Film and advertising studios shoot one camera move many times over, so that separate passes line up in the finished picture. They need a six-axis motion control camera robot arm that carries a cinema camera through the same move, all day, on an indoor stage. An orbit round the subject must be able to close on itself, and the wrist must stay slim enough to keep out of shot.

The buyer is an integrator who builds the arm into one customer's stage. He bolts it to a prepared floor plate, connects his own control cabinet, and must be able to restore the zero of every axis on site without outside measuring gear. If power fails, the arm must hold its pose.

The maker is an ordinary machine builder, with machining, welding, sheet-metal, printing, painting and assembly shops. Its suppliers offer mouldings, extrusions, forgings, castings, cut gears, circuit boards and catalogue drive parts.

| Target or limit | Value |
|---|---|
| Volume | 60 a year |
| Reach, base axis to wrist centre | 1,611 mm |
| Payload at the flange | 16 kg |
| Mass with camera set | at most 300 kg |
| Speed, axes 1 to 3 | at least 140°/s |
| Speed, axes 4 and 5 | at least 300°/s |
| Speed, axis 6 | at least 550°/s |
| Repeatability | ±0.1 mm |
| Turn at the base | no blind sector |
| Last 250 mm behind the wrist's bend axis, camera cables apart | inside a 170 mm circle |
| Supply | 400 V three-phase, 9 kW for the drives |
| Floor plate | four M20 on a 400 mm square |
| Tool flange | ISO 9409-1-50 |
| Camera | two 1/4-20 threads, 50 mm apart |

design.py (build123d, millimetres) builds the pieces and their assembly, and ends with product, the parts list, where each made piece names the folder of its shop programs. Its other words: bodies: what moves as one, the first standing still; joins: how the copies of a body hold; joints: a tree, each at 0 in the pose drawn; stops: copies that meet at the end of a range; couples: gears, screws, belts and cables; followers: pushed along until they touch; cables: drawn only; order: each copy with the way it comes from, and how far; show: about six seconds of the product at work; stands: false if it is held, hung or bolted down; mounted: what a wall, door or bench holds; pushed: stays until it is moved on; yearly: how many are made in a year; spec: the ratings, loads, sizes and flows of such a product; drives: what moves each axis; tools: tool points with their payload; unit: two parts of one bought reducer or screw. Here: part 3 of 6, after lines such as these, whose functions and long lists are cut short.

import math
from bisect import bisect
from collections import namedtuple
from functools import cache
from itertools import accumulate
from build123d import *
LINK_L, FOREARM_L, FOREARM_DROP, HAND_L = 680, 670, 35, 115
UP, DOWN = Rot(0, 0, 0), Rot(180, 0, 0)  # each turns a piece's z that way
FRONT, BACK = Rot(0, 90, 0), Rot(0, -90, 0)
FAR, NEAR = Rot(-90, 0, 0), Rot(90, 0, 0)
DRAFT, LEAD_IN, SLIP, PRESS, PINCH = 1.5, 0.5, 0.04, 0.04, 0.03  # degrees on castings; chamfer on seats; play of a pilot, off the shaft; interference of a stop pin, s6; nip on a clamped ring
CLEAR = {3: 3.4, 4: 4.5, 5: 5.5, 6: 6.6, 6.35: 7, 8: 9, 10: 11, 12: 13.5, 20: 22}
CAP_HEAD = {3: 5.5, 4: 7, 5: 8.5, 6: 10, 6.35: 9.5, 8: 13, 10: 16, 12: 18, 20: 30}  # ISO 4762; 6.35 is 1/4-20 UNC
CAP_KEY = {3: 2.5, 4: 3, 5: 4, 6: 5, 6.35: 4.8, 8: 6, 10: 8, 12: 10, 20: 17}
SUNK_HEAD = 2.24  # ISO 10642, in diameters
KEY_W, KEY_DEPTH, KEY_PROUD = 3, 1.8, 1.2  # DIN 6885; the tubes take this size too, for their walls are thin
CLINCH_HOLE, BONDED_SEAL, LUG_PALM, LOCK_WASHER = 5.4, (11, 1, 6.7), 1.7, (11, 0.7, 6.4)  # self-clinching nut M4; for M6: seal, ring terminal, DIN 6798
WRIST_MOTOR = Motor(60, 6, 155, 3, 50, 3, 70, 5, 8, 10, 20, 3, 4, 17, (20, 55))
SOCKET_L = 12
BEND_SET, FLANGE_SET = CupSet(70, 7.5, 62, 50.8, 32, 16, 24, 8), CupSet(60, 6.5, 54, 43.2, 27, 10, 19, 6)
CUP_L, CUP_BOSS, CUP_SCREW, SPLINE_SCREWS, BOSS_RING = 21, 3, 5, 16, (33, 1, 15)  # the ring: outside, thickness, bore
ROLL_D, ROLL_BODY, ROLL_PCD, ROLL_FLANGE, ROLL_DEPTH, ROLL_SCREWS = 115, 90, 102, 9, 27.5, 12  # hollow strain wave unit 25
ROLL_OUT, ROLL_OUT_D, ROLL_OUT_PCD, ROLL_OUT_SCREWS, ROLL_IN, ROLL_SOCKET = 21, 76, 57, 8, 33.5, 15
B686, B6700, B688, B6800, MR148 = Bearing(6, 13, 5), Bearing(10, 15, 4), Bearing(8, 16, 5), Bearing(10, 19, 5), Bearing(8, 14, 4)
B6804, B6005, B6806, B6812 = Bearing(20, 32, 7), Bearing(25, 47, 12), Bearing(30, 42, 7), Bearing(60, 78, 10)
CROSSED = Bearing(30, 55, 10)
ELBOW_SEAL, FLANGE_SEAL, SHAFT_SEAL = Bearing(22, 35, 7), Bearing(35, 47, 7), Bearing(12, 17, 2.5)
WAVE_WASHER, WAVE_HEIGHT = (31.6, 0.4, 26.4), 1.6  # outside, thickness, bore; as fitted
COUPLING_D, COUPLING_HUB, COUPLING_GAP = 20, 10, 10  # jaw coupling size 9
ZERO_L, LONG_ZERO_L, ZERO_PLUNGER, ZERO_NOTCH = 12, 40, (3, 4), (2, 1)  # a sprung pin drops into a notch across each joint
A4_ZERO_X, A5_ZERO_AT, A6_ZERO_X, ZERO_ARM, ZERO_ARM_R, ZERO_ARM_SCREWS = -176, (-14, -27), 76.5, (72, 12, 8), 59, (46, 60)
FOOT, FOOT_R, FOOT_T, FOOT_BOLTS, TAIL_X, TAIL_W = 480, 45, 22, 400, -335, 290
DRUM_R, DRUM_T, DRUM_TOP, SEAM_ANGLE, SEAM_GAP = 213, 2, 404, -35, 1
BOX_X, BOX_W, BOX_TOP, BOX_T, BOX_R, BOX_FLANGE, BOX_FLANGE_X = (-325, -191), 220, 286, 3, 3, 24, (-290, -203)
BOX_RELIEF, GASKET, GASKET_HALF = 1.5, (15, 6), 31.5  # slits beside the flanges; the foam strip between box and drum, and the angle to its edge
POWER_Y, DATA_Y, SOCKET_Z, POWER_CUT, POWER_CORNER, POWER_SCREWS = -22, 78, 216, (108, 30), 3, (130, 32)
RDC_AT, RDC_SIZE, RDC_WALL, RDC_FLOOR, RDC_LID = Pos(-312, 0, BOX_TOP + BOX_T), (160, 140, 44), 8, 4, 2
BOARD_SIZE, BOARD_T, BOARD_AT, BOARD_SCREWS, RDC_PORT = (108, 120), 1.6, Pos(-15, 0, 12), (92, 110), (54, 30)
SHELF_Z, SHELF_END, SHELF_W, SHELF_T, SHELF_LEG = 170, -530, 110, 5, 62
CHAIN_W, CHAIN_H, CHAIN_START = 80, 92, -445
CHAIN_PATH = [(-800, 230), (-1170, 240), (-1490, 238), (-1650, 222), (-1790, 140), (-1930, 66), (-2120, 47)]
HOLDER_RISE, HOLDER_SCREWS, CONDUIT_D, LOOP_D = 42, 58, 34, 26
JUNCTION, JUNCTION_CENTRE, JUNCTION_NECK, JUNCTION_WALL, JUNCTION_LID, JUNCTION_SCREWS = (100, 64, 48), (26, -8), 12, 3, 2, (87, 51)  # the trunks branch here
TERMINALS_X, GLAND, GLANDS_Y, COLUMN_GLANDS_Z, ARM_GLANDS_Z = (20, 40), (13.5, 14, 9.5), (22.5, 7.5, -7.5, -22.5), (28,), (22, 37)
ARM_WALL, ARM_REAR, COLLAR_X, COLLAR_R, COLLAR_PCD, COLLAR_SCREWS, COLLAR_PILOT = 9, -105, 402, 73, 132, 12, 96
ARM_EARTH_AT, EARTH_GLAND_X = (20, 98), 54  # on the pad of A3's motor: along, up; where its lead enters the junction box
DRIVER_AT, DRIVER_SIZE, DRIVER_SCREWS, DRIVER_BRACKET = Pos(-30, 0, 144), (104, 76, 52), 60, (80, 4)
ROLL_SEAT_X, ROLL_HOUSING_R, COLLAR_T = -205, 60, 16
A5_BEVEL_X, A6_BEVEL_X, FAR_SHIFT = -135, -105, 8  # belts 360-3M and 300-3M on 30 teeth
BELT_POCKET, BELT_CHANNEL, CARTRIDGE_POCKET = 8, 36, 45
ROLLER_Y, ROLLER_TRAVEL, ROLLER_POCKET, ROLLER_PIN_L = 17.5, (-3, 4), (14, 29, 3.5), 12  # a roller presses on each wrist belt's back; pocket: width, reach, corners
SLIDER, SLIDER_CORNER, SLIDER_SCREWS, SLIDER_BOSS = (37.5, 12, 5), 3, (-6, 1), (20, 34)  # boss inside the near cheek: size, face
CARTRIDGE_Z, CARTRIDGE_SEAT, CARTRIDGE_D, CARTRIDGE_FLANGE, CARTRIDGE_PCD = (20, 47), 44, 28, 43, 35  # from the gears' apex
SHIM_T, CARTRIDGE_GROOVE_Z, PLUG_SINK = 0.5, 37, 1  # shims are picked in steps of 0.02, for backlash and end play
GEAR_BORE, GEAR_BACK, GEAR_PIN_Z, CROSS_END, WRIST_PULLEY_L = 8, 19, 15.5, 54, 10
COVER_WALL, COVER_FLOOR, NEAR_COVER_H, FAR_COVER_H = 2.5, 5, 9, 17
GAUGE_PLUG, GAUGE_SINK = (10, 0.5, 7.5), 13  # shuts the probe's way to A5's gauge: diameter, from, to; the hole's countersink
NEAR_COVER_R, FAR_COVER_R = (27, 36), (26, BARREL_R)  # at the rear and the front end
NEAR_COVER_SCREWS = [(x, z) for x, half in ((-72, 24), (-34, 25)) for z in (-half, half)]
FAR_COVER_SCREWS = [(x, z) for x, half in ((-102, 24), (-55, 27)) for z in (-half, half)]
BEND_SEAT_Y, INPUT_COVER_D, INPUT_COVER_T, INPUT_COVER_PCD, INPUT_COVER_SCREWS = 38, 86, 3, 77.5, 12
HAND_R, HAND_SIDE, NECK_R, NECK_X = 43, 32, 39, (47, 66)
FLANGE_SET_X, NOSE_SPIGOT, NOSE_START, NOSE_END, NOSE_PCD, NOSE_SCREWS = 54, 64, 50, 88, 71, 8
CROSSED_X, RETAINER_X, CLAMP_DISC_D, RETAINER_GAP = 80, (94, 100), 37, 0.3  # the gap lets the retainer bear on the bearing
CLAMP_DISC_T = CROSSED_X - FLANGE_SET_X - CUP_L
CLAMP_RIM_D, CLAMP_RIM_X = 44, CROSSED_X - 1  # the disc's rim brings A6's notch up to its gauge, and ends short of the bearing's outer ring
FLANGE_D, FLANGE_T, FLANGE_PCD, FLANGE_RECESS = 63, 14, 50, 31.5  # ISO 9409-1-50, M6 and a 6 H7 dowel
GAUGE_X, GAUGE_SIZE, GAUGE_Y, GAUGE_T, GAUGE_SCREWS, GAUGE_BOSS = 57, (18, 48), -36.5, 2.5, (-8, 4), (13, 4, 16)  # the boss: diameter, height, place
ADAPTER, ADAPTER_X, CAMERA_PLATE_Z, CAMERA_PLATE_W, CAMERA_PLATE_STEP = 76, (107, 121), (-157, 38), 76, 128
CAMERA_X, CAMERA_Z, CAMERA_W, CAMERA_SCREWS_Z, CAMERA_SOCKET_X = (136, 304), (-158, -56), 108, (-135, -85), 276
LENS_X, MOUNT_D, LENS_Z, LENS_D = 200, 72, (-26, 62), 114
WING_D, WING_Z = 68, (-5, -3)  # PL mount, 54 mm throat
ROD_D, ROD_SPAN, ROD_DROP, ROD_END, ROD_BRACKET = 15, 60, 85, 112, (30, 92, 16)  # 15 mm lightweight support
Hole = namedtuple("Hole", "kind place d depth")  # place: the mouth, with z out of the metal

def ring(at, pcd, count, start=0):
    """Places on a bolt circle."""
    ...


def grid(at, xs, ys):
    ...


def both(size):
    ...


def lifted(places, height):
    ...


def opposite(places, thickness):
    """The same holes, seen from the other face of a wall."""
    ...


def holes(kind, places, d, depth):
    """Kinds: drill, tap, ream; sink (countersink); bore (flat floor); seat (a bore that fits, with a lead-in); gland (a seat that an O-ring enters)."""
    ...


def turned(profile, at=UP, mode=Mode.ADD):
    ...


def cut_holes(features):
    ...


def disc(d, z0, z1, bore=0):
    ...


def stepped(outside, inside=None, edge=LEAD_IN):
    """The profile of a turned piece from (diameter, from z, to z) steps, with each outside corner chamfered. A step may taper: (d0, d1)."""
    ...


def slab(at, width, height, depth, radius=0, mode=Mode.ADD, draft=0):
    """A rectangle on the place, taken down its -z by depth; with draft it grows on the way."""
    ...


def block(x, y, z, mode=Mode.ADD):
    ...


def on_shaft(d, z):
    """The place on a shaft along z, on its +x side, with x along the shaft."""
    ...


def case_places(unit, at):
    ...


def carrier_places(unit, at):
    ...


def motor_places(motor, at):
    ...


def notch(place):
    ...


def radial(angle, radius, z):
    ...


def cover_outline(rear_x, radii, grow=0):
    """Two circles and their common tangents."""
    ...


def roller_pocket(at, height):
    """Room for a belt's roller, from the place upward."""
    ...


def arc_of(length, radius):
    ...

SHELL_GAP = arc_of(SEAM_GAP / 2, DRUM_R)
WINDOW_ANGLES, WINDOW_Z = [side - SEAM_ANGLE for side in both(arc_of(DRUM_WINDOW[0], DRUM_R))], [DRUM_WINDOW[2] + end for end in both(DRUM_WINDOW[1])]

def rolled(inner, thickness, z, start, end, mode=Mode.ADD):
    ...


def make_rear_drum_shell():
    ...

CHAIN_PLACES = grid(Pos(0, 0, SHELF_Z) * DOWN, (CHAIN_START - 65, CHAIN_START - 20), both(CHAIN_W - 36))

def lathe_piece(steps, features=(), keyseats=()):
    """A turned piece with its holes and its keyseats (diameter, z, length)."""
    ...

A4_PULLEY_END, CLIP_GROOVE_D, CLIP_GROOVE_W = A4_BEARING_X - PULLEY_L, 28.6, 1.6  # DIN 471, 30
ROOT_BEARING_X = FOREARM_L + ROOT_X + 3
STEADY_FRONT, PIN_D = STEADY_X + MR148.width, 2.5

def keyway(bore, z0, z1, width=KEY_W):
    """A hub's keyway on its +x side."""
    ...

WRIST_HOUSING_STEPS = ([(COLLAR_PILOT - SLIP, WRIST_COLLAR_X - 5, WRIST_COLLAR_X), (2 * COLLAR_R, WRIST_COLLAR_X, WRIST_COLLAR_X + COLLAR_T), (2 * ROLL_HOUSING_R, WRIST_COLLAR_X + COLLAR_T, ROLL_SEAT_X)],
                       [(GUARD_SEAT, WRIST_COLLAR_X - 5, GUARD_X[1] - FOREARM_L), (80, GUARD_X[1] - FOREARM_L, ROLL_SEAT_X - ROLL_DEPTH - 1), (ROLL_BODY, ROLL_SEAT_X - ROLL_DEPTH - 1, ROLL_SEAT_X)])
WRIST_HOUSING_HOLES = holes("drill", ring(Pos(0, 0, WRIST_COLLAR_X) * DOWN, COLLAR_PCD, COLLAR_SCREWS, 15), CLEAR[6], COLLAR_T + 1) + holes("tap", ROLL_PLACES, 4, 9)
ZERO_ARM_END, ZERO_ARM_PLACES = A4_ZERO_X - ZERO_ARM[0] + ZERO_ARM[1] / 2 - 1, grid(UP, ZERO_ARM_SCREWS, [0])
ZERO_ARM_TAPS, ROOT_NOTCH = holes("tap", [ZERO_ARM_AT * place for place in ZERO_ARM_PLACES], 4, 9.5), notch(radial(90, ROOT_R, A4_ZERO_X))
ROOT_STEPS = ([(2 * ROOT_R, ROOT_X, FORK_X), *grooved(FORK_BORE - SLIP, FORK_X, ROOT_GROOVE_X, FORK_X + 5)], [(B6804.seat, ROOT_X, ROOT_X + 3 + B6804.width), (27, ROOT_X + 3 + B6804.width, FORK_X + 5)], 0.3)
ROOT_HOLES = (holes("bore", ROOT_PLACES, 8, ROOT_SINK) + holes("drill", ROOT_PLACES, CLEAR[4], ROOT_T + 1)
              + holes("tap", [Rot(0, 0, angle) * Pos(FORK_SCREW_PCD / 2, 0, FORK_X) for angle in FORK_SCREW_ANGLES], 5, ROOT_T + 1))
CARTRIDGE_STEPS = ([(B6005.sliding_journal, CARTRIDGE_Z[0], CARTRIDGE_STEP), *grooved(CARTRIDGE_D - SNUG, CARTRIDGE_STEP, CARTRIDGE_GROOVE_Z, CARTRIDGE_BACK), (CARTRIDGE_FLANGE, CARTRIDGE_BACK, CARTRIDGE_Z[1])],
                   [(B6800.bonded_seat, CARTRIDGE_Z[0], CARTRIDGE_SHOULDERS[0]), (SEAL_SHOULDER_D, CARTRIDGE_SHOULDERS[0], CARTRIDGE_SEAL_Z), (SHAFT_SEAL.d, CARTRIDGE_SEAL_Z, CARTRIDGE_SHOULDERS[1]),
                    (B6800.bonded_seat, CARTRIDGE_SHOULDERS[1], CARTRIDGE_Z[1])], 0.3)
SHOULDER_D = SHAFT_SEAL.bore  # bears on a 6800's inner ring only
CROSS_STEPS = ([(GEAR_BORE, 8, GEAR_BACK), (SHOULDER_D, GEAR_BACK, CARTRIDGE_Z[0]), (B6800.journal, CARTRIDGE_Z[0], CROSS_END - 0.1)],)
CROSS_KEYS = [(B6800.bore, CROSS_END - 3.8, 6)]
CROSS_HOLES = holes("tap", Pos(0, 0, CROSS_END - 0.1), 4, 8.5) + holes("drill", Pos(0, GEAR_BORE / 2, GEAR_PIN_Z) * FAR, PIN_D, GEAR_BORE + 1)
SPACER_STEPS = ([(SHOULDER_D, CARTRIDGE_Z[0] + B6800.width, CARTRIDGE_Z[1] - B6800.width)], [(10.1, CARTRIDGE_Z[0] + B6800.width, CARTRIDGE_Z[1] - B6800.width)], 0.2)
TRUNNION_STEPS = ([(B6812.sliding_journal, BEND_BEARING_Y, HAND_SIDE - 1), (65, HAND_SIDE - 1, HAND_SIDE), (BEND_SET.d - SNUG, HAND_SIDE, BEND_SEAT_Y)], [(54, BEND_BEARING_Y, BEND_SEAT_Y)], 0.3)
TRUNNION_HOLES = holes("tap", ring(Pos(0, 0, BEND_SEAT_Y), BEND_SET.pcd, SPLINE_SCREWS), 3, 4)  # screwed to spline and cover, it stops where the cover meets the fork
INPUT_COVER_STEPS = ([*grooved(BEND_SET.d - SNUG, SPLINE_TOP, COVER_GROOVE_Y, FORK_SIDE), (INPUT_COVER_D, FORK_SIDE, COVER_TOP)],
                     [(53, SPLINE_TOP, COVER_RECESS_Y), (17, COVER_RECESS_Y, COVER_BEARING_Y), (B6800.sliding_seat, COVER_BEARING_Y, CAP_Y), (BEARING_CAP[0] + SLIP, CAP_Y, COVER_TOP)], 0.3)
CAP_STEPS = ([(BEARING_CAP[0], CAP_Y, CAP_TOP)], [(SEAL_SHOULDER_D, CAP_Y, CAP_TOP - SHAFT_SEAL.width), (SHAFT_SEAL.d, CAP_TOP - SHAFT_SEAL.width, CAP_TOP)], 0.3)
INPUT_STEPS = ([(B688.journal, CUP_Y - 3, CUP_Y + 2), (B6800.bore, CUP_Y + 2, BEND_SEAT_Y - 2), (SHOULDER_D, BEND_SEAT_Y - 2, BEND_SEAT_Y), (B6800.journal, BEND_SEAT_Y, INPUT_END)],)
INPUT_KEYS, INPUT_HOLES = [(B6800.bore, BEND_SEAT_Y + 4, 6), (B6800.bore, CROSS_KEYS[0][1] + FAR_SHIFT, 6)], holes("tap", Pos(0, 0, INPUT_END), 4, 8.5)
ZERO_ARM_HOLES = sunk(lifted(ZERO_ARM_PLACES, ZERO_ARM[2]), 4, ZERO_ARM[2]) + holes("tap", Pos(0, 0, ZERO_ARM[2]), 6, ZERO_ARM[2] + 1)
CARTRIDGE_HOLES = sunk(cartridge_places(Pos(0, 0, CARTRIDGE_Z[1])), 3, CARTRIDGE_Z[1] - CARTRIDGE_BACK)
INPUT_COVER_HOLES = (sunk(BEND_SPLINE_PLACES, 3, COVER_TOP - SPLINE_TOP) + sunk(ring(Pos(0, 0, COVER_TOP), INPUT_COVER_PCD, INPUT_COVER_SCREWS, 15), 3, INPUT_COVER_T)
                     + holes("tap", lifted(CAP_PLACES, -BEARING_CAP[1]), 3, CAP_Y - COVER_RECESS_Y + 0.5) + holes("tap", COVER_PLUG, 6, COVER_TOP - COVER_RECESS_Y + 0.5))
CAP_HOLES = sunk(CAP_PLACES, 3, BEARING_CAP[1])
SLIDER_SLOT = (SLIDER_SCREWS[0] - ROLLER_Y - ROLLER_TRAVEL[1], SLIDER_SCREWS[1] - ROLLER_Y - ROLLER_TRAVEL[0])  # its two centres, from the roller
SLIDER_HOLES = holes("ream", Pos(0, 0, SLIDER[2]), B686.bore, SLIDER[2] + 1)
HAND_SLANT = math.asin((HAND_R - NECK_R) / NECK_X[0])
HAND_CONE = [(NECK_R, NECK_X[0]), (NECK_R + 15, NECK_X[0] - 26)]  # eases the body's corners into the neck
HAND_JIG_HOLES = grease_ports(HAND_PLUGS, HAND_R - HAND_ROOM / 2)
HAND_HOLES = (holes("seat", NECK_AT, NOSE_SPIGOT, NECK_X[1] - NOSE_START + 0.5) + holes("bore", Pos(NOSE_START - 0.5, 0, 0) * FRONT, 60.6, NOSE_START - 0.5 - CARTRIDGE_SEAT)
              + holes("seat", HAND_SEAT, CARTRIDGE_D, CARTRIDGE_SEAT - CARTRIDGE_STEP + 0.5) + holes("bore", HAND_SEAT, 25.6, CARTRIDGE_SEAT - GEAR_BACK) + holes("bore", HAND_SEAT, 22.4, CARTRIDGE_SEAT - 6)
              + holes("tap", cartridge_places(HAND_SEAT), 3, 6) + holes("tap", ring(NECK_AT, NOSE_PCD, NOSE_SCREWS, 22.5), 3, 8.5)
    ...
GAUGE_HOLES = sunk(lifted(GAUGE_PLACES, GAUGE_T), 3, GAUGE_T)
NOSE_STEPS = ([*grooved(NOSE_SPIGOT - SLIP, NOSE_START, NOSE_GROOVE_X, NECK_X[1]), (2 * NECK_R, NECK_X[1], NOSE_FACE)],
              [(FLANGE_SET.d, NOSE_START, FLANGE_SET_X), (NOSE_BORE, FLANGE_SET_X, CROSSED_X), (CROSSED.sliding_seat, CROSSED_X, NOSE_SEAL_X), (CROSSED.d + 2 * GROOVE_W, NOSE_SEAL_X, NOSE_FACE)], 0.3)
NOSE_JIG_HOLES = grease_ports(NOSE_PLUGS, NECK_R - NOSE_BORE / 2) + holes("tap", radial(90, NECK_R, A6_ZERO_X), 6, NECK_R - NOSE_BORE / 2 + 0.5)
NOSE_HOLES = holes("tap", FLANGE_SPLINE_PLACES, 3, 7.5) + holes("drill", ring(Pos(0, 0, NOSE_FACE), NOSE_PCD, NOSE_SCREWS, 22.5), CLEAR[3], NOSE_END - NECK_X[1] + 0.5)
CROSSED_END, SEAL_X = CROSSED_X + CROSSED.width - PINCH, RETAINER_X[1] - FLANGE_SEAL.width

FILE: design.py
RETAINER_STEPS = ([(2 * NECK_R, NOSE_END, RETAINER_X[0]), (FLANGE_D, *RETAINER_X)], [(CROSSED.sliding_seat, NOSE_END, CROSSED_END), (43, CROSSED_END, SEAL_X), (FLANGE_SEAL.d, SEAL_X, RETAINER_X[1])])
RETAINER_PLACES = ring(Pos(0, 0, RETAINER_X[0]), NOSE_PCD, NOSE_SCREWS, 22.5)
RETAINER_HOLES = holes("drill", RETAINER_PLACES, CLEAR[3], RETAINER_X[0] - NOSE_END + 1)
BOSS_PLACES = ring(Pos(0, 0, CROSSED_X) * DOWN, FLANGE_SET.boss_pcd, FLANGE_SET.boss_n)
CLAMP_DISC_STEPS = ([(CLAMP_RIM_D, CROSSED_X - CLAMP_DISC_T, CLAMP_RIM_X), (CLAMP_DISC_D, CLAMP_RIM_X, CROSSED_X)], [(FLANGE_SET.bore, CROSSED_X - CLAMP_DISC_T, CROSSED_X)], 0.3)
CLAMP_DISC_HOLES = holes("drill", lifted(BOSS_PLACES, CLAMP_DISC_T), CLEAR[CUP_SCREW], CLAMP_DISC_T + 1)
CLAMP_DISC_NOTCH = notch(radial(90, CLAMP_RIM_D / 2, A6_ZERO_X))
FLANGE_DOWEL, *FLANGE_PLACES = ring(Pos(0, 0, HAND_L), FLANGE_PCD, 8, 180)
JOURNAL_X = CROSSED_X + SHIM_T  # the shim behind it is picked to nip the inner ring
FLANGE_STEPS = ([(FLANGE_SET.bore - SLIP, CROSSED_X - CLAMP_DISC_T - 2.5, JOURNAL_X), (CROSSED.journal, JOURNAL_X, CROSSED_END), (FLANGE_SEAL.bore, CROSSED_END, HAND_L - FLANGE_T), (FLANGE_D, HAND_L - FLANGE_T, HAND_L)],
                [(0, CROSSED_X - CLAMP_DISC_T - 2.5, HAND_L - 6), (FLANGE_RECESS, HAND_L - 6, HAND_L)])
FLANGE_HOLES = holes("tap", FLANGE_PLACES, 6, FLANGE_T + 0.5) + holes("ream", FLANGE_DOWEL, 6, 8) + holes("tap", lifted(BOSS_PLACES, -SHIM_T), CUP_SCREW, 10)


def make_wrist_housing():
    with BuildPart() as housing:
        add(lathe_piece(WRIST_HOUSING_STEPS, WRIST_HOUSING_HOLES + ZERO_ARM_TAPS))
        block(both(ROLL_HOUSING_R), (ZERO_ARM_R, COLLAR_R), (ZERO_ARM_END, ROLL_SEAT_X), Mode.SUBTRACT)
    return housing.part


def make_gauge_arm():
    length, width, thickness = ZERO_ARM
    with BuildPart() as arm:  # it holds A4's gauge over the root hub
        slab(Pos((length - width) / 2, 0, thickness), *ZERO_ARM, 3)
        cut_holes(ZERO_ARM_HOLES)
    return arm.part


def make_root_hub():
    return lathe_piece(ROOT_STEPS, ROOT_HOLES + ROOT_NOTCH)


@cache
def make_cartridge():
    return lathe_piece(CARTRIDGE_STEPS, CARTRIDGE_HOLES)


@cache
def make_cross_shaft():
    return lathe_piece(CROSS_STEPS, CROSS_HOLES, CROSS_KEYS)


@cache
def make_inner_spacer():
    return lathe_piece(SPACER_STEPS)


def make_trunnion():
    return lathe_piece(TRUNNION_STEPS, TRUNNION_HOLES)


def make_input_cover():
    return lathe_piece(INPUT_COVER_STEPS, INPUT_COVER_HOLES)


def make_input_shaft():
    return lathe_piece(INPUT_STEPS, INPUT_HOLES, INPUT_KEYS)


def make_bearing_cap():
    return lathe_piece(CAP_STEPS, CAP_HOLES)


def flat_ring(d, thickness, bore, pcd, count, start, screw):
    with BuildPart() as plate:
        with BuildSketch():
            Circle(d / 2)
            Circle(bore / 2, mode=Mode.SUBTRACT)
            with PolarLocations(pcd / 2, count, start):
                Circle(CLEAR[screw] / 2, mode=Mode.SUBTRACT)
        extrude(amount=thickness)
    return plate.part


def make_boss_ring():
    return flat_ring(*BOSS_RING, BEND_SET.boss_pcd, BEND_SET.boss_n, 22.5, CUP_SCREW)  # it spreads the screw heads over the flexspline's boss


@cache
def make_mesh_shim():
    return flat_ring(CARTRIDGE_FLANGE, SHIM_T, CARTRIDGE_D + 0.4, CARTRIDGE_PCD, 4, 45, 3)


def make_flange_shim():
    return flat_ring(CROSSED.bore - 0.5, SHIM_T, FLANGE_SET.bore + 0.4, FLANGE_SET.boss_pcd, FLANGE_SET.boss_n, 0, CUP_SCREW)


@cache
def make_tension_slider():
    length, width, thickness = SLIDER
    with BuildPart() as slider:
        slab(Pos((width - length) / 2, 0, thickness), *SLIDER, SLIDER_CORNER)
        with BuildSketch():
            SlotCenterPoint((sum(SLIDER_SLOT) / 2, 0), (SLIDER_SLOT[1], 0), CLEAR[3])
        extrude(amount=thickness, mode=Mode.SUBTRACT)
        cut_holes(SLIDER_HOLES)
    return slider.part


def belt_cover(rear_x, levels, screws, flanges, sunk_by=0):
    """A domed cover through levels (height, rear radius, front radius), hollowed for the belt, its roller and the flanges (x, diameter) under it."""
    height = levels[-1][0]
    with BuildPart() as cover:
        loft([Pos(0, 0, z) * cover_outline(rear_x, radii) for z, *radii in levels], ruled=True)
        with BuildSketch():
            SlotCenterPoint((rear_x / 2, 0), (0, 0), BELT_CHANNEL)
        extrude(amount=height - COVER_WALL, mode=Mode.SUBTRACT)
        roller_pocket(Pos(rear_x / 2, 0, 0), ROLLER_PIN_L + 0.7 - sunk_by)
        places = [Pos(x, y, height) for x, y in screws]
        cut_holes(holes("bore", places, 6.5, height - COVER_FLOOR) + holes("bore", places, CLEAR[3], height) + [Hole("bore", Pos(x, 0, 0) * DOWN, d + 1, INPUT_COVER_T + 0.7) for x, d in flanges])
    return cover.part


def make_near_belt_cover():
    rear, front = NEAR_COVER_R
    levels = [(z, rear - inset, front - inset) for z, inset in ((0, 0), (5.5, 0.3), (7.5, 1.3), (8.5, 2.8), (NEAR_COVER_H, 5))]
    mouth = Pos(*A5_ZERO_AT, NEAR_COVER_H)
    with BuildPart() as cover:
        add(belt_cover(A6_BEVEL_X, levels, NEAR_COVER_SCREWS, [], BELT_POCKET))
        cut_holes(holes("bore", mouth, GAUGE_PLUG[0], NEAR_COVER_H) + holes("sink", mouth, GAUGE_SINK, 0))  # the probe's way to A5's gauge
    return cover.part


def make_far_belt_cover():
    rear, front = FAR_COVER_R
    levels = [(0, rear, front), (6, rear - 0.3, front - 0.3), (11, rear - 1, front - 4), (15, rear - 3, front - 10), (FAR_COVER_H, rear - 6, front - 17)]
    return belt_cover(A5_BEVEL_X, levels, FAR_COVER_SCREWS, [(A5_BEVEL_X, CARTRIDGE_FLANGE), (0, INPUT_COVER_D)])


def make_hand_housing():
    with BuildPart() as hand:
        with BuildSketch(Plane.XZ):
            Circle(HAND_R)
            x, z = HAND_R * math.sin(HAND_SLANT), HAND_R * math.cos(HAND_SLANT)
            Polygon((x, -z), (NECK_X[0], -NECK_R), (NECK_X[0], NECK_R), (x, z), align=None)
        extrude(amount=HAND_SIDE, both=True)
        turned([(0, -HAND_R - 1), (HAND_CONE[1][0] + 2, -HAND_R - 1), HAND_CONE[1], HAND_CONE[0], (0, NECK_X[0])], FRONT, Mode.INTERSECT)
        turned(disc(2 * NECK_R, *NECK_X), FRONT)
        block(NECK_X, (-NECK_R, GAUGE_Y), both(2 * NECK_R), Mode.SUBTRACT)
        cut_holes(HAND_HOLES + HAND_JIG_HOLES)
    return hand.part


def make_gauge_plate():
    d, height, y = GAUGE_BOSS
    with BuildPart() as plate:  # a dial gauge bears on its boss when the wrist's zero is checked against the set
        with BuildSketch():
            SlotOverall(GAUGE_SIZE[1], GAUGE_SIZE[0], rotation=90)
        extrude(amount=GAUGE_T)
        turned(disc(d, 0, height), Pos(0, y, 0))
        cut_holes(GAUGE_HOLES)
    return plate.part


def make_nose():
    return lathe_piece(NOSE_STEPS, NOSE_HOLES + NOSE_JIG_HOLES)


def make_retainer():
    return lathe_piece(RETAINER_STEPS, RETAINER_HOLES)


def make_clamp_disc():
    return lathe_piece(CLAMP_DISC_STEPS, CLAMP_DISC_HOLES + CLAMP_DISC_NOTCH)


def make_tool_flange():
    return lathe_piece(FLANGE_STEPS, FLANGE_HOLES)


# ================================================================ camera mount; z runs along A6, +x to the camera's back
MOUNT_CORNER, CAMERA_SINK, CAMERA_PLATE_SHOULDER = 5, 7, ADAPTER / 2 + 8
ADAPTER_HOLES = (holes("seat", Pos(0, 0, ADAPTER_X[0]) * DOWN, FLANGE_D + SLIP, HAND_L - ADAPTER_X[0]) + holes("drill", opposite(FLANGE_PLACES, 0), CLEAR[6], ADAPTER_X[1] - HAND_L + 1)
                 + holes("ream", opposite([FLANGE_DOWEL], 0), 6, ADAPTER_X[1] - HAND_L + 1))
CAMERA_PLACES = grid(Pos(0, 0, ADAPTER_X[1]) * DOWN, [-z for z in CAMERA_SCREWS_Z], [0])
CAMERA_PLATE_HOLES = (holes("drill", opposite(FLANGE_PLACES, HAND_L - ADAPTER_X[1]), CLEAR[6], CAMERA_PLATE_STEP - ADAPTER_X[1] + 1)
                      + holes("bore", CAMERA_PLACES, 11, CAMERA_SINK) + holes("drill", CAMERA_PLACES, CLEAR[6.35], CAMERA_X[0] - ADAPTER_X[1] + 1))
ROD_PLACES, ROD_BRACKET_PLACES = grid(Pos(0, 0, ROD_BRACKET[2]), [0], both(ROD_SPAN)), grid(Pos(0, 0, ROD_BRACKET[2]), [0], both(22))
ROD_SCREW_PLACES = [Pos(ROD_BRACKET[0] / 2, y, ROD_BRACKET[2] / 2) * FRONT for y in both(ROD_SPAN)]
ROD_BRACKET_HOLES = holes("ream", ROD_PLACES, ROD_D, ROD_BRACKET[2] + 1) + holes("drill", ROD_BRACKET_PLACES, CLEAR[5], ROD_BRACKET[2] + 1) + holes("tap", ROD_SCREW_PLACES, 5, 9)


def make_camera_adapter():
    with BuildPart() as adapter:
        slab(Pos(0, 0, ADAPTER_X[1]), ADAPTER, ADAPTER, ADAPTER_X[1] - ADAPTER_X[0], MOUNT_CORNER)
        cut_holes(ADAPTER_HOLES)
    return adapter.part


def make_camera_plate():
    back, front = CAMERA_PLATE_Z
    with BuildPart() as plate:
        slab(Pos(-(back + front) / 2, 0, CAMERA_X[0]), front - back, CAMERA_PLATE_W, CAMERA_X[0] - ADAPTER_X[1], MOUNT_CORNER)
        block((-front, CAMERA_PLATE_SHOULDER), both(CAMERA_PLATE_W), (CAMERA_PLATE_STEP, CAMERA_X[0]), Mode.SUBTRACT)
        cut_holes(CAMERA_PLATE_HOLES)
    return plate.part


def make_rod_bracket():
    with BuildPart() as bracket:
        slab(Pos(0, 0, ROD_BRACKET[2]), *ROD_BRACKET, MOUNT_CORNER)
        cut_holes(ROD_BRACKET_HOLES)
    return bracket.part


# ================================================================ bought parts, to their catalogue sizes
def plain(*profiles):
    with BuildPart() as part:
        for profile in profiles:
            turned(profile)
    return part.part


def hex_socket(across, top, depth):
    with BuildSketch(Plane.XY.offset(top), mode=Mode.PRIVATE) as socket:
        RegularPolygon(across / 2, 6, major_radius=False)
    extrude(socket.sketch, -depth, mode=Mode.SUBTRACT)


@cache
def make_screw(standard, d, length):
    tip = [(0, -length), (0.4 * d, -length), (d / 2, 0.1 * d - length)]
    head, top, key = {"ISO4762": ([(d / 2, 0), (CAP_HEAD[d] / 2, 0), (CAP_HEAD[d] / 2, 0.9 * d), (0.45 * CAP_HEAD[d], d)], d, CAP_KEY[d]),
                      "ISO7380": ([(d / 2, 0), (0.95 * d, 0), (0.95 * d, 0.1 * d), (0.75 * d, 0.38 * d), (0.42 * d, 0.55 * d)], 0.55 * d, 0.62 * d),
                      "ISO10642": ([(d / 2, (1 - SUNK_HEAD) * d / 2), (SUNK_HEAD * d / 2, 0)], 0, 0.66 * d),
                      "ISO4026": ([(d / 2, 0)], 0, d / 2)}[standard]
    with BuildPart() as screw:
        turned(tip + head + [(0, top)])
        hex_socket(key, top, 0.45 * d)
    return screw.part


def make_nut(d, across, height):
    with BuildPart() as nut:
        with BuildSketch():
            RegularPolygon(across / 2, 6, major_radius=False)
            Circle(d / 2, mode=Mode.SUBTRACT)
        extrude(amount=height)
    return nut.part


def make_drain_plug():
    with BuildPart() as plug:  # M10, with a collar
        turned(stepped([(10, -10, 0), (15, 0, 3)]))
        with BuildSketch(Plane.XY.offset(3)):
            RegularPolygon(5, 6, major_radius=False)
        extrude(amount=6)
    return plug.part


@cache
def make_pin(d, length):
    return plain(stepped([(d, 0, length)], edge=0.1 * d))


@cache
def make_ring(d, length, bore):
    return plain(disc(d, 0, length, bore))


@cache
def make_key(length):
    with BuildPart() as key:
        with BuildSketch(Plane.XY.offset(-KEY_DEPTH)):
            SlotOverall(length, KEY_W)
        extrude(amount=KEY_DEPTH + KEY_PROUD)
    return key.part


def race(bearing):
    return bearing.bore + 0.32 * (bearing.d - bearing.bore)


@cache
def make_inner_ring(bearing):
    return plain(stepped([(race(bearing), 0, bearing.width)], [(bearing.bore, 0, bearing.width)], 0.2))


@cache
def make_outer_ring(bearing):
    return plain(stepped([(bearing.d, 0, bearing.width)], [(race(bearing) + 0.5, 0, bearing.width)], 0.3))


@cache
def make_lip_seal(seal):
    """Its lip points to +z."""
    lip, case, w, k = seal.bore / 2, seal.d / 2, seal.width, seal.width / 7
    return plain([(lip + 0.5 * k, 0), (case - 0.3 * k, 0), (case, 0.3 * k), (case, w), (case - 1.5 * k, w), (case - 1.5 * k, 1.5 * k),
                  (lip + 2 * k, 1.5 * k), (lip + 2 * k, w - k), (lip + 0.6 * k, w - k), (lip - 0.1, w - 2.5 * k), (lip + 0.5 * k, 2 * k)])


def make_wave_washer():
    (d, thickness, bore), turns = WAVE_WASHER, [math.radians(10 * k) for k in range(36)]
    wave = (WAVE_HEIGHT - thickness) / 2
    rim = lambda r: Edge.make_spline([(r * math.cos(a), r * math.sin(a), wave + wave * math.cos(3 * a)) for a in turns], periodic=True)
    with BuildPart() as washer:
        extrude(Face.make_surface_from_curves(rim(bore / 2), rim(d / 2)), amount=thickness, dir=(0, 0, 1))
    return washer.part


# The jaw coupling: its middle is z = 0.
@cache
def make_coupling_hub():
    face, r = COUPLING_GAP / 2, COUPLING_D / 2
    with BuildPart() as hub:
        turned(stepped([(COUPLING_D, face, face + COUPLING_HUB)], [(WRIST_MOTOR.shaft, face, face + COUPLING_HUB)], 0.3))
        keyway(WRIST_MOTOR.shaft, face, face + COUPLING_HUB)
        block((-r, 0), both(1), (face + 2, face + COUPLING_HUB), Mode.SUBTRACT)  # the clamp's slit
        for start in (22.5, 202.5):
            rolled(r / 2, r / 2, (1 - face, face), start, start + 45)
    return hub.part


def make_coupling_spider():
    half, r = COUPLING_GAP / 2 - 0.5, COUPLING_D / 2
    with BuildPart() as spider:
        turned(disc(r - 0.4, -half, half))
        for middle in range(0, 360, 90):
            rolled(r / 2 - 1, r / 2 + 1, (-half, half), middle - 22.5, middle + 22.5)
    return spider.part


@cache
def make_o_ring(bore, cord):
    with BuildPart() as seal:
        Torus((bore + cord) / 2, cord / 2)
    return seal.part


@cache
def make_clinch_nut():
    return plain([(2, -0.9), (CLINCH_HOLE / 2, -0.9), (CLINCH_HOLE / 2, 0), (3.95, 0), (3.95, 2), (2, 2)])


EARTH_LEAD = Pos(18, 0, 2.75)  # where the lead leaves the lug


@cache
def make_earth_lug():
    with BuildPart() as lug:
        with BuildSketch():
            Circle(5)
            with Locations((7, 0)):
                Rectangle(10, 5)
            Circle(3.2, mode=Mode.SUBTRACT)
        extrude(amount=LUG_PALM)
        turned(disc(5.5, -8, 0, 3.8), EARTH_LEAD * FRONT)
    return lug.part


def make_circlip():
    with BuildPart() as clip:  # DIN 471, 30
        turned(disc(37, 0, 1.5, CLIP_GROOVE_D))
        block((-20, 0), both(5), (0, 1.5), Mode.SUBTRACT)
    return clip.part


@cache
def make_buffer(size, length, floor, screw, span=0):
    with BuildPart() as buffer:
        slab(Pos(0, 0, length), *size, length, 2)
        places = grid(Pos(0, 0, length), [0], sorted(set(both(span))))
        cut_holes(holes("bore", places, 2 * screw, length - floor) + holes("bore", places, CLEAR[screw], length))
    return buffer.part


@cache
def make_zero_gauge(length, stroke=ZERO_PLUNGER[1]):
    """Its tip is z = 0."""
    return plain(stepped([(6, 0, length), (ZERO_PLUNGER[0], length, length + stroke)]))


def motor_layout(motor):
    """Diameters of the housing's bore and of the rotor; where stator, brake and resolver begin and end."""
    at = lambda *shares: tuple(round(-share * motor.length) for share in shares)
    return round(0.86 * motor.square), round(0.48 * motor.square), at(0.6, 0.14), at(0.8, 0.66), at(0.94, 0.84)


def socket_places(motor):
    return [Pos(0, motor.square / 2, z - motor.length) * FAR for z in motor.sockets]


@cache
def make_motor_housing(motor):
    bore, _, stator, _, resolver = motor_layout(motor)
    with BuildPart() as housing:
        with BuildSketch() as body:
            Rectangle(motor.square, motor.square)
            chamfer(body.vertices(), motor.chamfer)
        extrude(amount=-motor.length)
        chamfer(housing.faces().sort_by(Axis.Z)[0].edges(), 0.04 * motor.square)
        with BuildSketch(Plane.XY.offset(-motor.flange)):  # flutes for the flange screws
            with PolarLocations(motor.pcd / 2 + motor.square / 4, 4, 45):
                SlotCenterToCenter(motor.square / 2, CAP_HEAD[motor.screw] + 2)
        extrude(amount=-motor.length, mode=Mode.SUBTRACT)
        with BuildSketch():
            Rectangle(motor.square, motor.square)
            Circle(motor.pcd / 2 + 1.4 * motor.screw, mode=Mode.INTERSECT)
        extrude(amount=-motor.flange)
        for z in (stator[0] - 3, resolver[1] + 3):  # seams of the end shields
            with BuildSketch(Plane.XY.offset(z)):
                Rectangle(motor.square + 2, motor.square + 2)
                Rectangle(motor.square - 1.6, motor.square - 1.6, mode=Mode.SUBTRACT)
            extrude(amount=1, mode=Mode.SUBTRACT)
        turned(stepped([(motor.pilot - SLIP, -1, motor.spigot)]))
        turned(stepped([(motor.square / 4, -motor.length - motor.cap, 1 - motor.length)], edge=2))  # cap over the shaft's end, for turning it by hand
        for place in socket_places(motor):
            turned(disc(motor.socket, -2, SOCKET_L), place)
        turned(disc(bore, resolver[0], stator[1] + 6), mode=Mode.SUBTRACT)
        turned(disc(motor.shaft + 2.1, stator[1], motor.spigot), mode=Mode.SUBTRACT)
        cut_holes(holes("bore", motor_places(motor, UP), CLEAR[motor.screw], motor.flange))
    return housing.part


@cache
def make_motor_stator(motor):
    bore, rotor, (z0, z1), _, _ = motor_layout(motor)
    return plain(stepped([(bore - 6, z0, z0 + 10), (bore, z0 + 10, z1 - 10), (bore - 6, z1 - 10, z1)], [(rotor + 1, z0, z1)], 2))


@cache
def make_motor_brake(motor):
    bore, _, _, (z0, z1), _ = motor_layout(motor)
    return plain(stepped([(bore - 8, z0, z0 + 6), (bore, z0 + 6, z1)], [(motor.shaft + 2.1, z0, z1)]))


@cache
def make_motor_resolver(motor):
    bore, _, _, _, (z0, z1) = motor_layout(motor)
    return plain(stepped([(0.6 * bore, z0, z1)], [(motor.shaft + 2.6, z0, z1)]))


@cache
def make_motor_rotor(motor):
    _, d, (z0, z1), _, resolver = motor_layout(motor)
    with BuildPart() as rotor:
        turned(stepped([(motor.shaft + 2, resolver[0] + 1, z0 + 10), (d, z0 + 10, z1 - 10), (motor.shaft + 2, z1 - 10, motor.spigot), (motor.shaft, motor.spigot, motor.shaft_l)]))
        slab(on_shaft(motor.shaft, 0.6 * motor.shaft_l) * Pos(0, 0, 0.4 * motor.key), 0.6 * motor.shaft_l, motor.key, motor.key, motor.key / 2 - 0.1)
        cut_holes(holes("tap", Pos(0, 0, motor.shaft_l), motor.end_screw, 3 * motor.end_screw))
    return rotor.part


def plug_outlet(socket):
    """Where the lead leaves an angled plug."""
    return Pos(1.45 * socket, 0, 1.05 * socket + 2) * FRONT


@cache
def make_motor_plug(socket):
    with BuildPart() as plug:  # M23 or M17, keyed, with a coupling nut
        turned(stepped([(socket + 4, 2, 14), (socket + 1, 14, 1.5 * socket), ((socket + 1, 0.6 * socket), 1.5 * socket, 1.5 * socket + 4)], [(socket, 2, SOCKET_L), (0, SOCKET_L, 1.5 * socket + 4)]))
        turned(stepped([(0.75 * socket, -1.45 * socket, 0)], edge=2), plug_outlet(socket))
    return plug.part


# Cycloidal reducers: the carrier's face is z = 0.
def o_ring_z(unit):
    return unit.seat + 6


@cache
def make_reducer_case(unit):
    z = o_ring_z(unit)
    outside = [(unit.pilot - SLIP, 6, unit.heads), (unit.d, unit.heads, unit.seat), (unit.pilot - SLIP, unit.seat, z - 2), (unit.pilot - 4.6, z - 2, z + 2), (unit.pilot - SLIP, z + 2, unit.length)]
    bore = [(unit.carrier + 0.1, 6, 20), (unit.carrier + 6.1, 20, unit.length - 16), (unit.carrier + 0.1, unit.length - 16, unit.length)]
    return lathe_piece((outside, bore), holes("bore", case_places(unit, Pos(0, 0, unit.seat)), CLEAR[unit.screw], unit.seat - unit.heads))

@cache
def make_reducer_carrier(unit):
    outside = [(unit.carrier - SLIP, 0, 20.05), (unit.carrier + 6, 20.05, unit.length - 16.05), (unit.carrier - SLIP, unit.length - 16.05, unit.length)]
    return lathe_piece((outside, [(unit.bore, 0, unit.length)]), holes("tap", carrier_places(unit, DOWN), unit.carrier_screw, 20))


A1_GEAR = (((40, 8, 70), (28, 70, 102)), 12)  # steps from the motor's face; depth of the end screw's head
A2_GEAR = (((40, 8, 100), (28, 100, 132)), 12)  # each pinion lies 12 to 44 behind its carrier's face
ELBOW_GEAR = (((30, 6, 50), (ELBOW_SEAL.bore, 50, 182)), 58)


def make_input_gear(motor, sizes):
    steps, sink = sizes
    start, end = steps[0][1], steps[-1][2]
    with BuildPart() as gear:
        turned(stepped(steps, [(motor.shaft, start, motor.shaft_l), (CLEAR[motor.end_screw], motor.shaft_l, end - sink), (CAP_HEAD[motor.end_screw] + 2, end - sink, end)]))
        keyway(motor.shaft, start, motor.shaft_l, motor.key)
    return gear.part


# Strain wave gears: the seat is z = 0.
ROLL_IN_D, ROLL_BORE = 42, 25


def make_roll_unit_housing():
    outside = [(ROLL_BODY - SLIP, -ROLL_DEPTH, 0), (ROLL_D, 0, ROLL_FLANGE), (ROLL_BODY, ROLL_FLANGE, ROLL_OUT - 3)]
    bore = [(ROLL_IN_D + 0.1, -ROLL_DEPTH, -20), (ROLL_OUT_D - 8, -20, 6), (ROLL_OUT_D + 4.1, 6, 12), (ROLL_OUT_D + 0.1, 12, ROLL_OUT - 3)]
    return lathe_piece((outside, bore), holes("bore", ring(Pos(0, 0, ROLL_FLANGE), ROLL_PCD, ROLL_SCREWS), CLEAR[4], ROLL_FLANGE))


def make_roll_unit_output():
    outside = [(64, -16, 6.05), (ROLL_OUT_D + 4, 6.05, 11.95), (ROLL_OUT_D, 11.95, ROLL_OUT), (B6804.d - SLIP, ROLL_OUT, ROLL_OUT + 3)]
    return lathe_piece((outside, [(62.5, -16, 6), (29, 6, ROLL_OUT + 3)]), holes("tap", ring(Pos(0, 0, ROLL_OUT), ROLL_OUT_PCD, ROLL_OUT_SCREWS, 22.5), 4, 7))


def make_roll_unit_input():
    with BuildPart() as shaft:
        turned(stepped([(ROLL_IN_D, -ROLL_IN, -19.95), (48, -19.95, -16), (62.3, -16, -6), (34, -6, 5.95)], [(B6806.bore, -ROLL_IN, ROLL_SOCKET - ROLL_IN), (ROLL_BORE, ROLL_SOCKET - ROLL_IN, 5.95)]))
        keyway(B6806.bore, -ROLL_IN, ROLL_SOCKET - ROLL_IN)
    return shaft.part


def make_circular_spline(cup):
    steps = ([(cup.d - SLIP, 0, cup.width)], [(cup.pitch_d + 0.6, 0, cup.width)], 0.3)
    return lathe_piece(steps, holes("bore", ring(Pos(0, 0, cup.width), cup.pcd, SPLINE_SCREWS), CLEAR[3], cup.width))


def make_flexspline(cup, start):
    boss_top = CUP_BOSS - CUP_L
    steps = ([(cup.boss, -CUP_L, 1.5 - CUP_L), (cup.pitch_d + 0.4, 1.5 - CUP_L, cup.width)], [(cup.bore, -CUP_L, boss_top), (cup.pitch_d - 0.8, boss_top, cup.width)], 0.2)
    return lathe_piece(steps, holes("bore", ring(Pos(0, 0, boss_top), cup.boss_pcd, cup.boss_n, start), CLEAR[CUP_SCREW], CUP_BOSS))


def make_wave_generator(cup, length):
    with BuildPart() as generator:
        turned(stepped([(cup.pitch_d - 1, 0, cup.width), (SHOULDER_D, cup.width, length)], [(B6800.bore, 0, length)], 0.1))
        keyway(B6800.bore, 0, length)
    return generator.part


@cache
def make_bevel_gear(teeth, mate, bore, hub):
    """Module 1, from its cone's apex."""
    cone, pressure, backlash = math.atan2(teeth, mate), math.radians(20), 0.015
    virtual = teeth / 2 / math.cos(cone)
    heel = lambda h: Vector(teeth / 2 + h * math.cos(cone), mate / 2 - h * math.sin(cone))
    involute = lambda r: math.tan(a := math.acos(min(virtual * math.cos(pressure) / r, 1))) - a

    def flank(h, side):
        angle = side * ((math.pi / 2 + backlash) / (2 * virtual) - involute(virtual) + involute(virtual + h)) / math.cos(cone)
        return Vector(heel(h).X * math.cos(angle), heel(h).X * math.sin(angle), heel(h).Y) * (mate / 2 / heel(h).Y)

    depths, toe = (-1.25, -0.6, 0, 0.55, 1.1), 0.7
    gap = [flank(h, 1) for h in depths] + [flank(h, -1) for h in depths[::-1]]
    gap = Solid.make_loft([Wire.make_polygon([p * size for p in gap]) for size in (0.5, 1.3)], ruled=True)
    front, back = heel(-1.6) * toe, heel(-2)
    outline = [(bore / 2, front.Y), *((p.X, p.Y) for p in (front, heel(1) * toe, heel(1), back))]
    for (d, z), start in zip(hub, (back.Y, *(z for _, z in hub))):
        outline += [(d / 2, start), (d / 2, z)]
    with BuildPart() as gear:
        turned(outline + [(bore / 2, hub[-1][1])])
        add([Rot(0, 0, 360 * (k + 0.25) / teeth) * gap for k in range(teeth)], mode=Mode.SUBTRACT)
        if bore == GEAR_BORE:
            cut_holes(holes("bore", Pos(0, 10, hub[-1][1] - GEAR_BACK + GEAR_PIN_Z) * FAR, PIN_D, 20))
        else:
            keyway(bore, 0, hub[-1][1])
    return gear.part


def make_mitre_gear():
    return make_bevel_gear(20, 20, GEAR_BORE, ((15, GEAR_BACK),))


def make_bevel_pinion():
    return make_bevel_gear(20, 40, GEAR_BORE, ((15, GEAR_BACK + FAR_SHIFT),))


def make_bevel_wheel():
    """It is keyed, and set in retaining compound, for a press fit would close the thin tube on the bearing inside."""
    back = FOREARM_L + A5_BEVEL_X - ROOT_BEARING_X - B6804.width
    return make_bevel_gear(40, 20, B6804.bore + SLIP, ((30, 26), (26, back - 1), (23.5, back)))


Belt = namedtuple("Belt", "pitch land back depth tooth width")  # land: inside the pitch line
HTD5, GT3 = Belt(5, 0.572, 1.17, 1.95, 3, 9), Belt(3, 0.381, 0.85, 1.1, 1.7, 6)


def pitch_radius(belt, teeth):
    return teeth * belt.pitch / math.tau


def pulley_teeth(belt, teeth, z0, z1):
    r = pitch_radius(belt, teeth) - belt.land
    with BuildSketch(Plane.XY.offset(z0), mode=Mode.PRIVATE) as wheel:
        Circle(r)
        with PolarLocations(r, teeth):
            SlotOverall(2 * belt.depth + 0.4, belt.tooth + 0.3, mode=Mode.SUBTRACT)
    extrude(wheel.sketch, z1 - z0)


@cache
def make_pulley(belt, bore, boss_d, length, recess=0, boss=1):
    """Thirty teeth between flanges, with a boss that bears on a bearing's inner ring.."""
    flange = 2 * pitch_radius(belt, 30) + 3.4
    with BuildPart() as pulley:
        turned(disc(boss_d, 0, boss))
        turned(disc(flange, boss, 2))
        pulley_teeth(belt, 30, 2, length - 1)
        turned(disc(flange, length - 1, length))
        turned(disc(bore, 0, length), mode=Mode.SUBTRACT)
        keyway(bore, 0, length)
        if recess:
            turned(disc(13.5, length - recess, length), mode=Mode.SUBTRACT)
    return pulley.part


MOTOR_PULLEY_TEETH, MOTOR_PULLEY_HEAD, MOTOR_PULLEY_CONE = (30, 43), 37, 1.5  # from the motor's face; the cone leads it into the belt


@cache
def make_motor_pulley():
    (start, end), r = MOTOR_PULLEY_TEETH, pitch_radius(HTD5, 24) - HTD5.land
    with BuildPart() as pulley:
        turned(disc(22, WRIST_MOTOR.spigot + 1, start))
        pulley_teeth(HTD5, 24, start, end)
        turned([(r - MOTOR_PULLEY_CONE, end), (r + 1, end - MOTOR_PULLEY_CONE - 1), (r + 1, end)], mode=Mode.SUBTRACT)
        turned(disc(WRIST_MOTOR.shaft, 0, WRIST_MOTOR.shaft_l), mode=Mode.SUBTRACT)
        keyway(WRIST_MOTOR.shaft, 0, WRIST_MOTOR.shaft_l)
        cut_holes(holes("bore", Pos(0, 0, end), 8, end - MOTOR_PULLEY_HEAD) + holes("bore", Pos(0, 0, end), CLEAR[4], end - WRIST_MOTOR.shaft_l))
    return pulley.part


@cache
def make_belt(belt, teeth_1, teeth_2, centres, roller=False):
    """Round a pulley at the origin and one on +x, and under a roller midway between them.."""
    wheels = [(Vector(0, 0), pitch_radius(belt, teeth_1)), (Vector(centres, 0), pitch_radius(belt, teeth_2))] + [(Vector(centres / 2, ROLLER_Y), -B686.d / 2 - belt.back)] * roller
    pairs = list(zip(wheels, wheels[1:] + wheels[:1]))
    headings = [math.atan2((b - a).Y, (b - a).X) + math.asin((ra - rb) / (b - a).length) for (a, ra), (b, rb) in pairs]  # of the straight runs, anticlockwise

    def line(off):  # so far outside the pitch line
        on, edges = lambda wheel, heading: wheel[0] + Vector(math.sin(heading), -math.cos(heading)) * (wheel[1] + off), []
        for (wheel, following), come, go in zip(pairs, headings[-1:] + headings, headings):
            wrap = (go - come) % math.copysign(math.tau, wheel[1])
            edges += [Edge.make_three_point_arc(on(wheel, come), on(wheel, come + wrap / 2), on(wheel, go)), Edge.make_line(on(wheel, go), on(following, go))]
        return Wire(edges)

    pitch_line = line(0)
    length, first = pitch_line.length, wheels[0][1] * ((-math.pi / 2 - headings[-1]) % math.tau)  # a tooth sits on -x
    count, tooth = round(length / belt.pitch), [(-0.5, 0), (-0.25, 0.85), (0.25, 0.85), (0.5, 0)]

    def point(s, off):
        at, heading = pitch_line @ (s / length % 1), pitch_line % (s / length % 1)
        return at.X + heading.Y * off, at.Y - heading.X * off

    with BuildPart() as loop:
        with BuildSketch(Plane.XY.offset(-belt.width / 2)):
            add(Face(line(belt.back)))
            Polygon(*[point(first + length * k / count + u * belt.tooth, 0.04 - belt.land - v * belt.depth) for k in range(count) for u, v in tooth], align=None, mode=Mode.SUBTRACT)
        extrude(amount=belt.width)
    return loop.part


FITTING_L = 26


@cache
def make_conduit_fitting():
    with BuildPart() as fitting:  # M32 x 1.5
        turned(stepped([(32, -12, 0), (40, 0, FITTING_L)], [(26, -12, 8), (CONDUIT_D + 1, 8, FITTING_L)]))
        add(make_nut(38, 41, 8))
    return fitting.part


def make_conduit_holder():
    with BuildPart() as holder:
        slab(Pos(0, 0, 6), 20, HOLDER_SCREWS + 14, 6, 4)
        block(both(20), both(24), (6, HOLDER_RISE))
        turned(disc(CONDUIT_D + 13, -10, 10), Pos(0, 0, HOLDER_RISE) * FRONT)
        turned(disc(CONDUIT_D + 2, -10, 10), Pos(0, 0, HOLDER_RISE) * FRONT, Mode.SUBTRACT)
        cut_holes(holes("bore", grid(Pos(0, 0, 6), [0], both(HOLDER_SCREWS)), CLEAR[5], 6))
    return holder.part


JUNCTION_FLOOR, JUNCTION_TOP = JUNCTION_NECK + JUNCTION_WALL, Pos(*JUNCTION_CENTRE, JUNCTION_NECK + JUNCTION[2])
JUNCTION_PLACES = grid(JUNCTION_TOP, both(JUNCTION_SCREWS[0]), both(JUNCTION_SCREWS[1]))
JUNCTION_TAPS = holes("tap", JUNCTION_PLACES, 4, 9)
EARTH_GLAND = Pos(EARTH_GLAND_X, JUNCTION_CENTRE[1] + JUNCTION[1] / 2 + GLAND[1], ARM_GLANDS_Z[0] + 2) * FAR


def gland_places(rows):
    """The glands' mouths, row by row."""
    return [Pos(JUNCTION_CENTRE[0] + JUNCTION[0] / 2 + GLAND[1], JUNCTION_CENTRE[1] + y, z) * FRONT for z in rows for y in GLANDS_Y]


def make_junction_box(glands):
    (length, width, height), (d, reach, bore), wall = JUNCTION, GLAND, JUNCTION_WALL
    with BuildPart() as box:
        slab(JUNCTION_TOP, length, width, height, 5)
        slab(JUNCTION_TOP, length - 2 * wall, width - 2 * wall, height - wall, 2, Mode.SUBTRACT)
        for place in JUNCTION_PLACES:
            slab(place, 10, 10, 14, 3)
        block(TERMINALS_X, [JUNCTION_CENTRE[1] + y for y in both(width - 3 * wall)], (JUNCTION_FLOOR, JUNCTION_NECK + height - wall))
        turned(disc(44, 0, JUNCTION_NECK))
        for place in glands:
            turned(stepped([(d, -reach - 1, 0)]), place)
        cut_holes(JUNCTION_TAPS + holes("bore", glands, bore, reach + wall + 1) + holes("bore", Pos(0, 0, JUNCTION_FLOOR), 32.5, JUNCTION_FLOOR))
    return box.part


@cache
def make_junction_lid():
    with BuildPart() as lid:
        slab(JUNCTION_TOP * Pos(0, 0, JUNCTION_LID), *JUNCTION[:2], JUNCTION_LID, 5)
        cut_holes(holes("bore", lifted(JUNCTION_PLACES, JUNCTION_LID), CLEAR[4], JUNCTION_LID))
    return lid.part


@cache
def make_junction_bush():
    with BuildPart() as bush:  # M32 x 1.5, slotted for a bush key
        turned(stepped([(32, -12, JUNCTION_FLOOR), (38, JUNCTION_FLOOR, JUNCTION_FLOOR + 4)], [(26, -12, JUNCTION_FLOOR + 4)]))
        slab(Pos(0, 0, JUNCTION_FLOOR + 4), 4, 40, 2, mode=Mode.SUBTRACT)
    return bush.part


def make_window_trim():
    grown = lambda by: ((WINDOW_Z[0] - by, WINDOW_Z[1] + by), WINDOW_ANGLES[0] - arc_of(by, DRUM_R), WINDOW_ANGLES[1] + arc_of(by, DRUM_R))
    with BuildPart() as trim:
        rolled(DRUM_R - 2, DRUM_T + 4, *grown(8))
        rolled(DRUM_R - 3, DRUM_T + 6, *grown(-2), Mode.SUBTRACT)
        add(make_rear_drum_shell(), mode=Mode.SUBTRACT)
    return trim.part


def make_box_gasket():
    (width, thickness), shell, top = GASKET, DRUM_R + DRUM_T, BOX_TOP + (BOX_T + GASKET[0]) / 2
    sides = lambda half: (-SEAM_ANGLE - half, -SEAM_ANGLE + half)
    with BuildPart() as gasket:  # the box's walls and lid press into it
        rolled(shell, thickness, (FOOT_T, top), *sides(GASKET_HALF))
        rolled(shell - 1, thickness + 2, (0, top - width), *sides(GASKET_HALF - arc_of(width, shell)), Mode.SUBTRACT)
    return gasket.part


def make_grommet():
    hole = RDC_PORT[1]
    return plain(stepped([(hole + 5, -BOX_T - 2, -BOX_T), (hole, -BOX_T, RDC_FLOOR), (hole + 5, RDC_FLOOR, RDC_FLOOR + 2)], [(hole - 4, -BOX_T - 2, RDC_FLOOR + 2)]))


def make_gauge_plug():
    d, start, end = GAUGE_PLUG
    return plain(stepped([(d, start, end)], [(0, start, end - 3), (3, end - 3, end)]))


@cache
def make_edge_trim():
    inner, outer = DRUM_R, DRUM_R + DRUM_T
    with BuildPart() as trim:  # one length on each shell, so that it comes off with it
        with BuildSketch(Plane.XZ.rotated((0, 0, SHELL_GAP))):
            Polygon((inner - 2, -12), (inner, -12), (inner, 0), (outer, 0), (outer, -22), (outer + 2, -22), (outer + 2, 1), (outer + 1, 2), (inner - 1, 2), (inner - 2, 1), align=None)
        revolve(axis=Axis.Z, revolution_arc=180 - 2 * SHELL_GAP)
    return trim.part


HOOD_L = 78


def make_power_socket():
    with BuildPart() as socket:  # size 24 B, 24 poles and earth
        slab(Pos(0, 0, 4), POWER_SCREWS[1] + 11, POWER_SCREWS[0] + 11, 4, 4)
        slab(Pos(0, 0, 26), 36, 116, 22, 4)
        slab(UP, POWER_CUT[1] - 2, POWER_CUT[0] - 2, 10, 3)
        for y in both(126):  # the locking levers
            slab(Pos(0, y, 40), 22, 4, 36, 1.5)
        cut_holes(holes("bore", grid(Pos(0, 0, 4), both(POWER_SCREWS[1]), both(POWER_SCREWS[0])), CLEAR[4], 4))
    return socket.part


def make_power_plug():
    with BuildPart() as hood:
        slab(Pos(0, 0, HOOD_L), 40, 112, HOOD_L - 16, 8, draft=4)
        slab(Pos(0, 0, 26), 36, 116, 10, 4, Mode.SUBTRACT)
        turned(stepped([(36, HOOD_L - 1, HOOD_L + 16)], edge=3))
    return hood.part


def make_data_socket():
    return plain(stepped([(23, -BOX_T - 8, 0), (30, 0, 3), (23, 3, 3 + SOCKET_L)]))


def make_data_plug():
    return plain(stepped([(27, 5, 20), (24, 20, 52), ((24, 15), 52, 62)], [(23, 5, 3 + SOCKET_L), (0, 3 + SOCKET_L, 62)]))


def make_cable_carrier():
    z, straight = SHELF_Z + CHAIN_H / 2, SHELF_END - 10
    with BuildPart() as carrier:
        with BuildLine(Plane.XZ) as path:
            Line((CHAIN_START, z), (straight, z))
            Spline((straight, z), *CHAIN_PATH, tangents=((-1, 0), (-1, 0)))
        with BuildSketch(Plane.YZ.offset(CHAIN_START)):
            with Locations((0, z)):
                RectangleRounded(CHAIN_W, CHAIN_H, 12)
                RectangleRounded(CHAIN_W - 12, CHAIN_H - 20, 6, mode=Mode.SUBTRACT)
        sweep(path=path.wire())
        cut_holes(holes("bore", CHAIN_PLACES, 6, 10))
    return carrier.part


def make_lens_driver():
    length, width, height = DRIVER_SIZE
    with BuildPart() as driver:
        slab(Pos(0, 0, height), length, width, height, 10)
        with BuildSketch(Plane.XZ):
            Polygon((-length / 2, 14), (-length / 2 + 36, height), (-length / 2, height), align=None)
        extrude(amount=width, both=True, mode=Mode.SUBTRACT)
        turned(stepped([(34, -2, 14)], edge=3), Pos(length / 2, -14, 30) * FRONT)  # range dial
        turned(stepped([(14, -2, 14)]), Pos(length / 2, 22, 16) * FRONT)  # lens lead's socket
        turned(stepped([(11, -2, 8)]), Pos(-34, -width / 2, 9) * NEAR)  # supply socket
        cut_holes(holes("tap", grid(DOWN, [0], both(DRIVER_SCREWS / 2)), 5, 9) + holes("bore", Pos(-8, -width / 2, 28) * NEAR, 8, 4))
    return driver.part


def make_driver_lamp():
    return plain(stepped([(8, -4, 3)], edge=1.5))


# The camera: z runs along the lens, +x down from the flange.
RODS_X = LENS_X + ROD_DROP
CAMERA_FACE = Pos(RODS_X, 0, CAMERA_Z[1])


def make_camera_body():
    (top, bottom), (back, front), half = CAMERA_X, CAMERA_Z, CAMERA_W / 2
    with BuildPart() as camera:
        with BuildSketch(Plane.XZ):
            Polygon((top, back), (bottom - 48, back), (bottom - 22, back + 12), (bottom, back + 38), (bottom, front), (top, front), align=None)
        extrude(amount=half, both=True)
        chamfer([edge for face in camera.faces().filter_by(Axis.Y) for edge in face.edges()], 5)
        for way, side in ((NEAR, -half), (FAR, half)):
            slab(Pos(top + 42, side * 1.06, back + 70) * way, 36, 32, 5, 3)  # media door
            for x in (top + 91, top + 113):  # status and record keys
                turned(stepped([(11, -1, 2.5)], edge=1), Pos(x, side, back + 44) * way)
            for k in range(5):  # vents
                slab(Pos(top + 24 + 10 * k, side, back + 25) * way, 4, 26, 2, 1.5, Mode.SUBTRACT)
        for y in (-30, 0, 30):  # video, sync and power sockets
            turned(stepped([(12, -14, 10)]), Pos(CAMERA_SOCKET_X, y, back) * DOWN)
        cut_holes(holes("tap", [Pos(top, 0, z) * BACK for z in CAMERA_SCREWS_Z], 6.35, 10) + holes("tap", grid(CAMERA_FACE, [0], both(22)), 5, 11))
    return camera.part


def make_lens_mount():
    front = CAMERA_Z[1]
    with BuildPart() as mount:
        turned(stepped([(MOUNT_D + 6, front, front + 8), (MOUNT_D, front + 8, LENS_Z[0] - 9), (MOUNT_D + 8, LENS_Z[0] - 9, LENS_Z[0])], [(54, front, LENS_Z[0])]))
        for place in ring(Pos(0, 0, LENS_Z[0] - 1), MOUNT_D + 18, 2, 135):  # ears of the breech ring
            slab(place, 16, 10, 7, 3)
        turned(disc(WING_D + 0.4, LENS_Z[0] + WING_Z[0], LENS_Z[0] + WING_Z[1] + 0.05), mode=Mode.SUBTRACT)
        for start in range(25, 360, 90):  # notches for the lens's wings
            rolled(26, WING_D / 2 - 25.5, (LENS_Z[0] + WING_Z[1] - 1, LENS_Z[0] + 1), start, start + 40, Mode.SUBTRACT)
    return mount.part


def make_lens():
    z = LENS_Z[0]
    barrel = [(54, -10, 0), (94, 0, 10), (104, 10, 18), (98, 18, 24), (108, 24, 40), (112, 40, 48), (106, 48, 56), (112, 56, 62), (108, 62, 72), (LENS_D, 72, LENS_Z[1] - z)]
    with BuildPart() as lens:
        turned(stepped([(d, z + a, z + b) for d, a, b in barrel], [(0, z - 10, LENS_Z[1] - 6), (LENS_D - 14, LENS_Z[1] - 6, LENS_Z[1])], 1))
        for start in range(-18, 342, 90):  # the wings of the PL mount
            rolled(26, WING_D / 2 - 26, (z + WING_Z[0], z + WING_Z[1]), start, start + 36)
    return lens.part
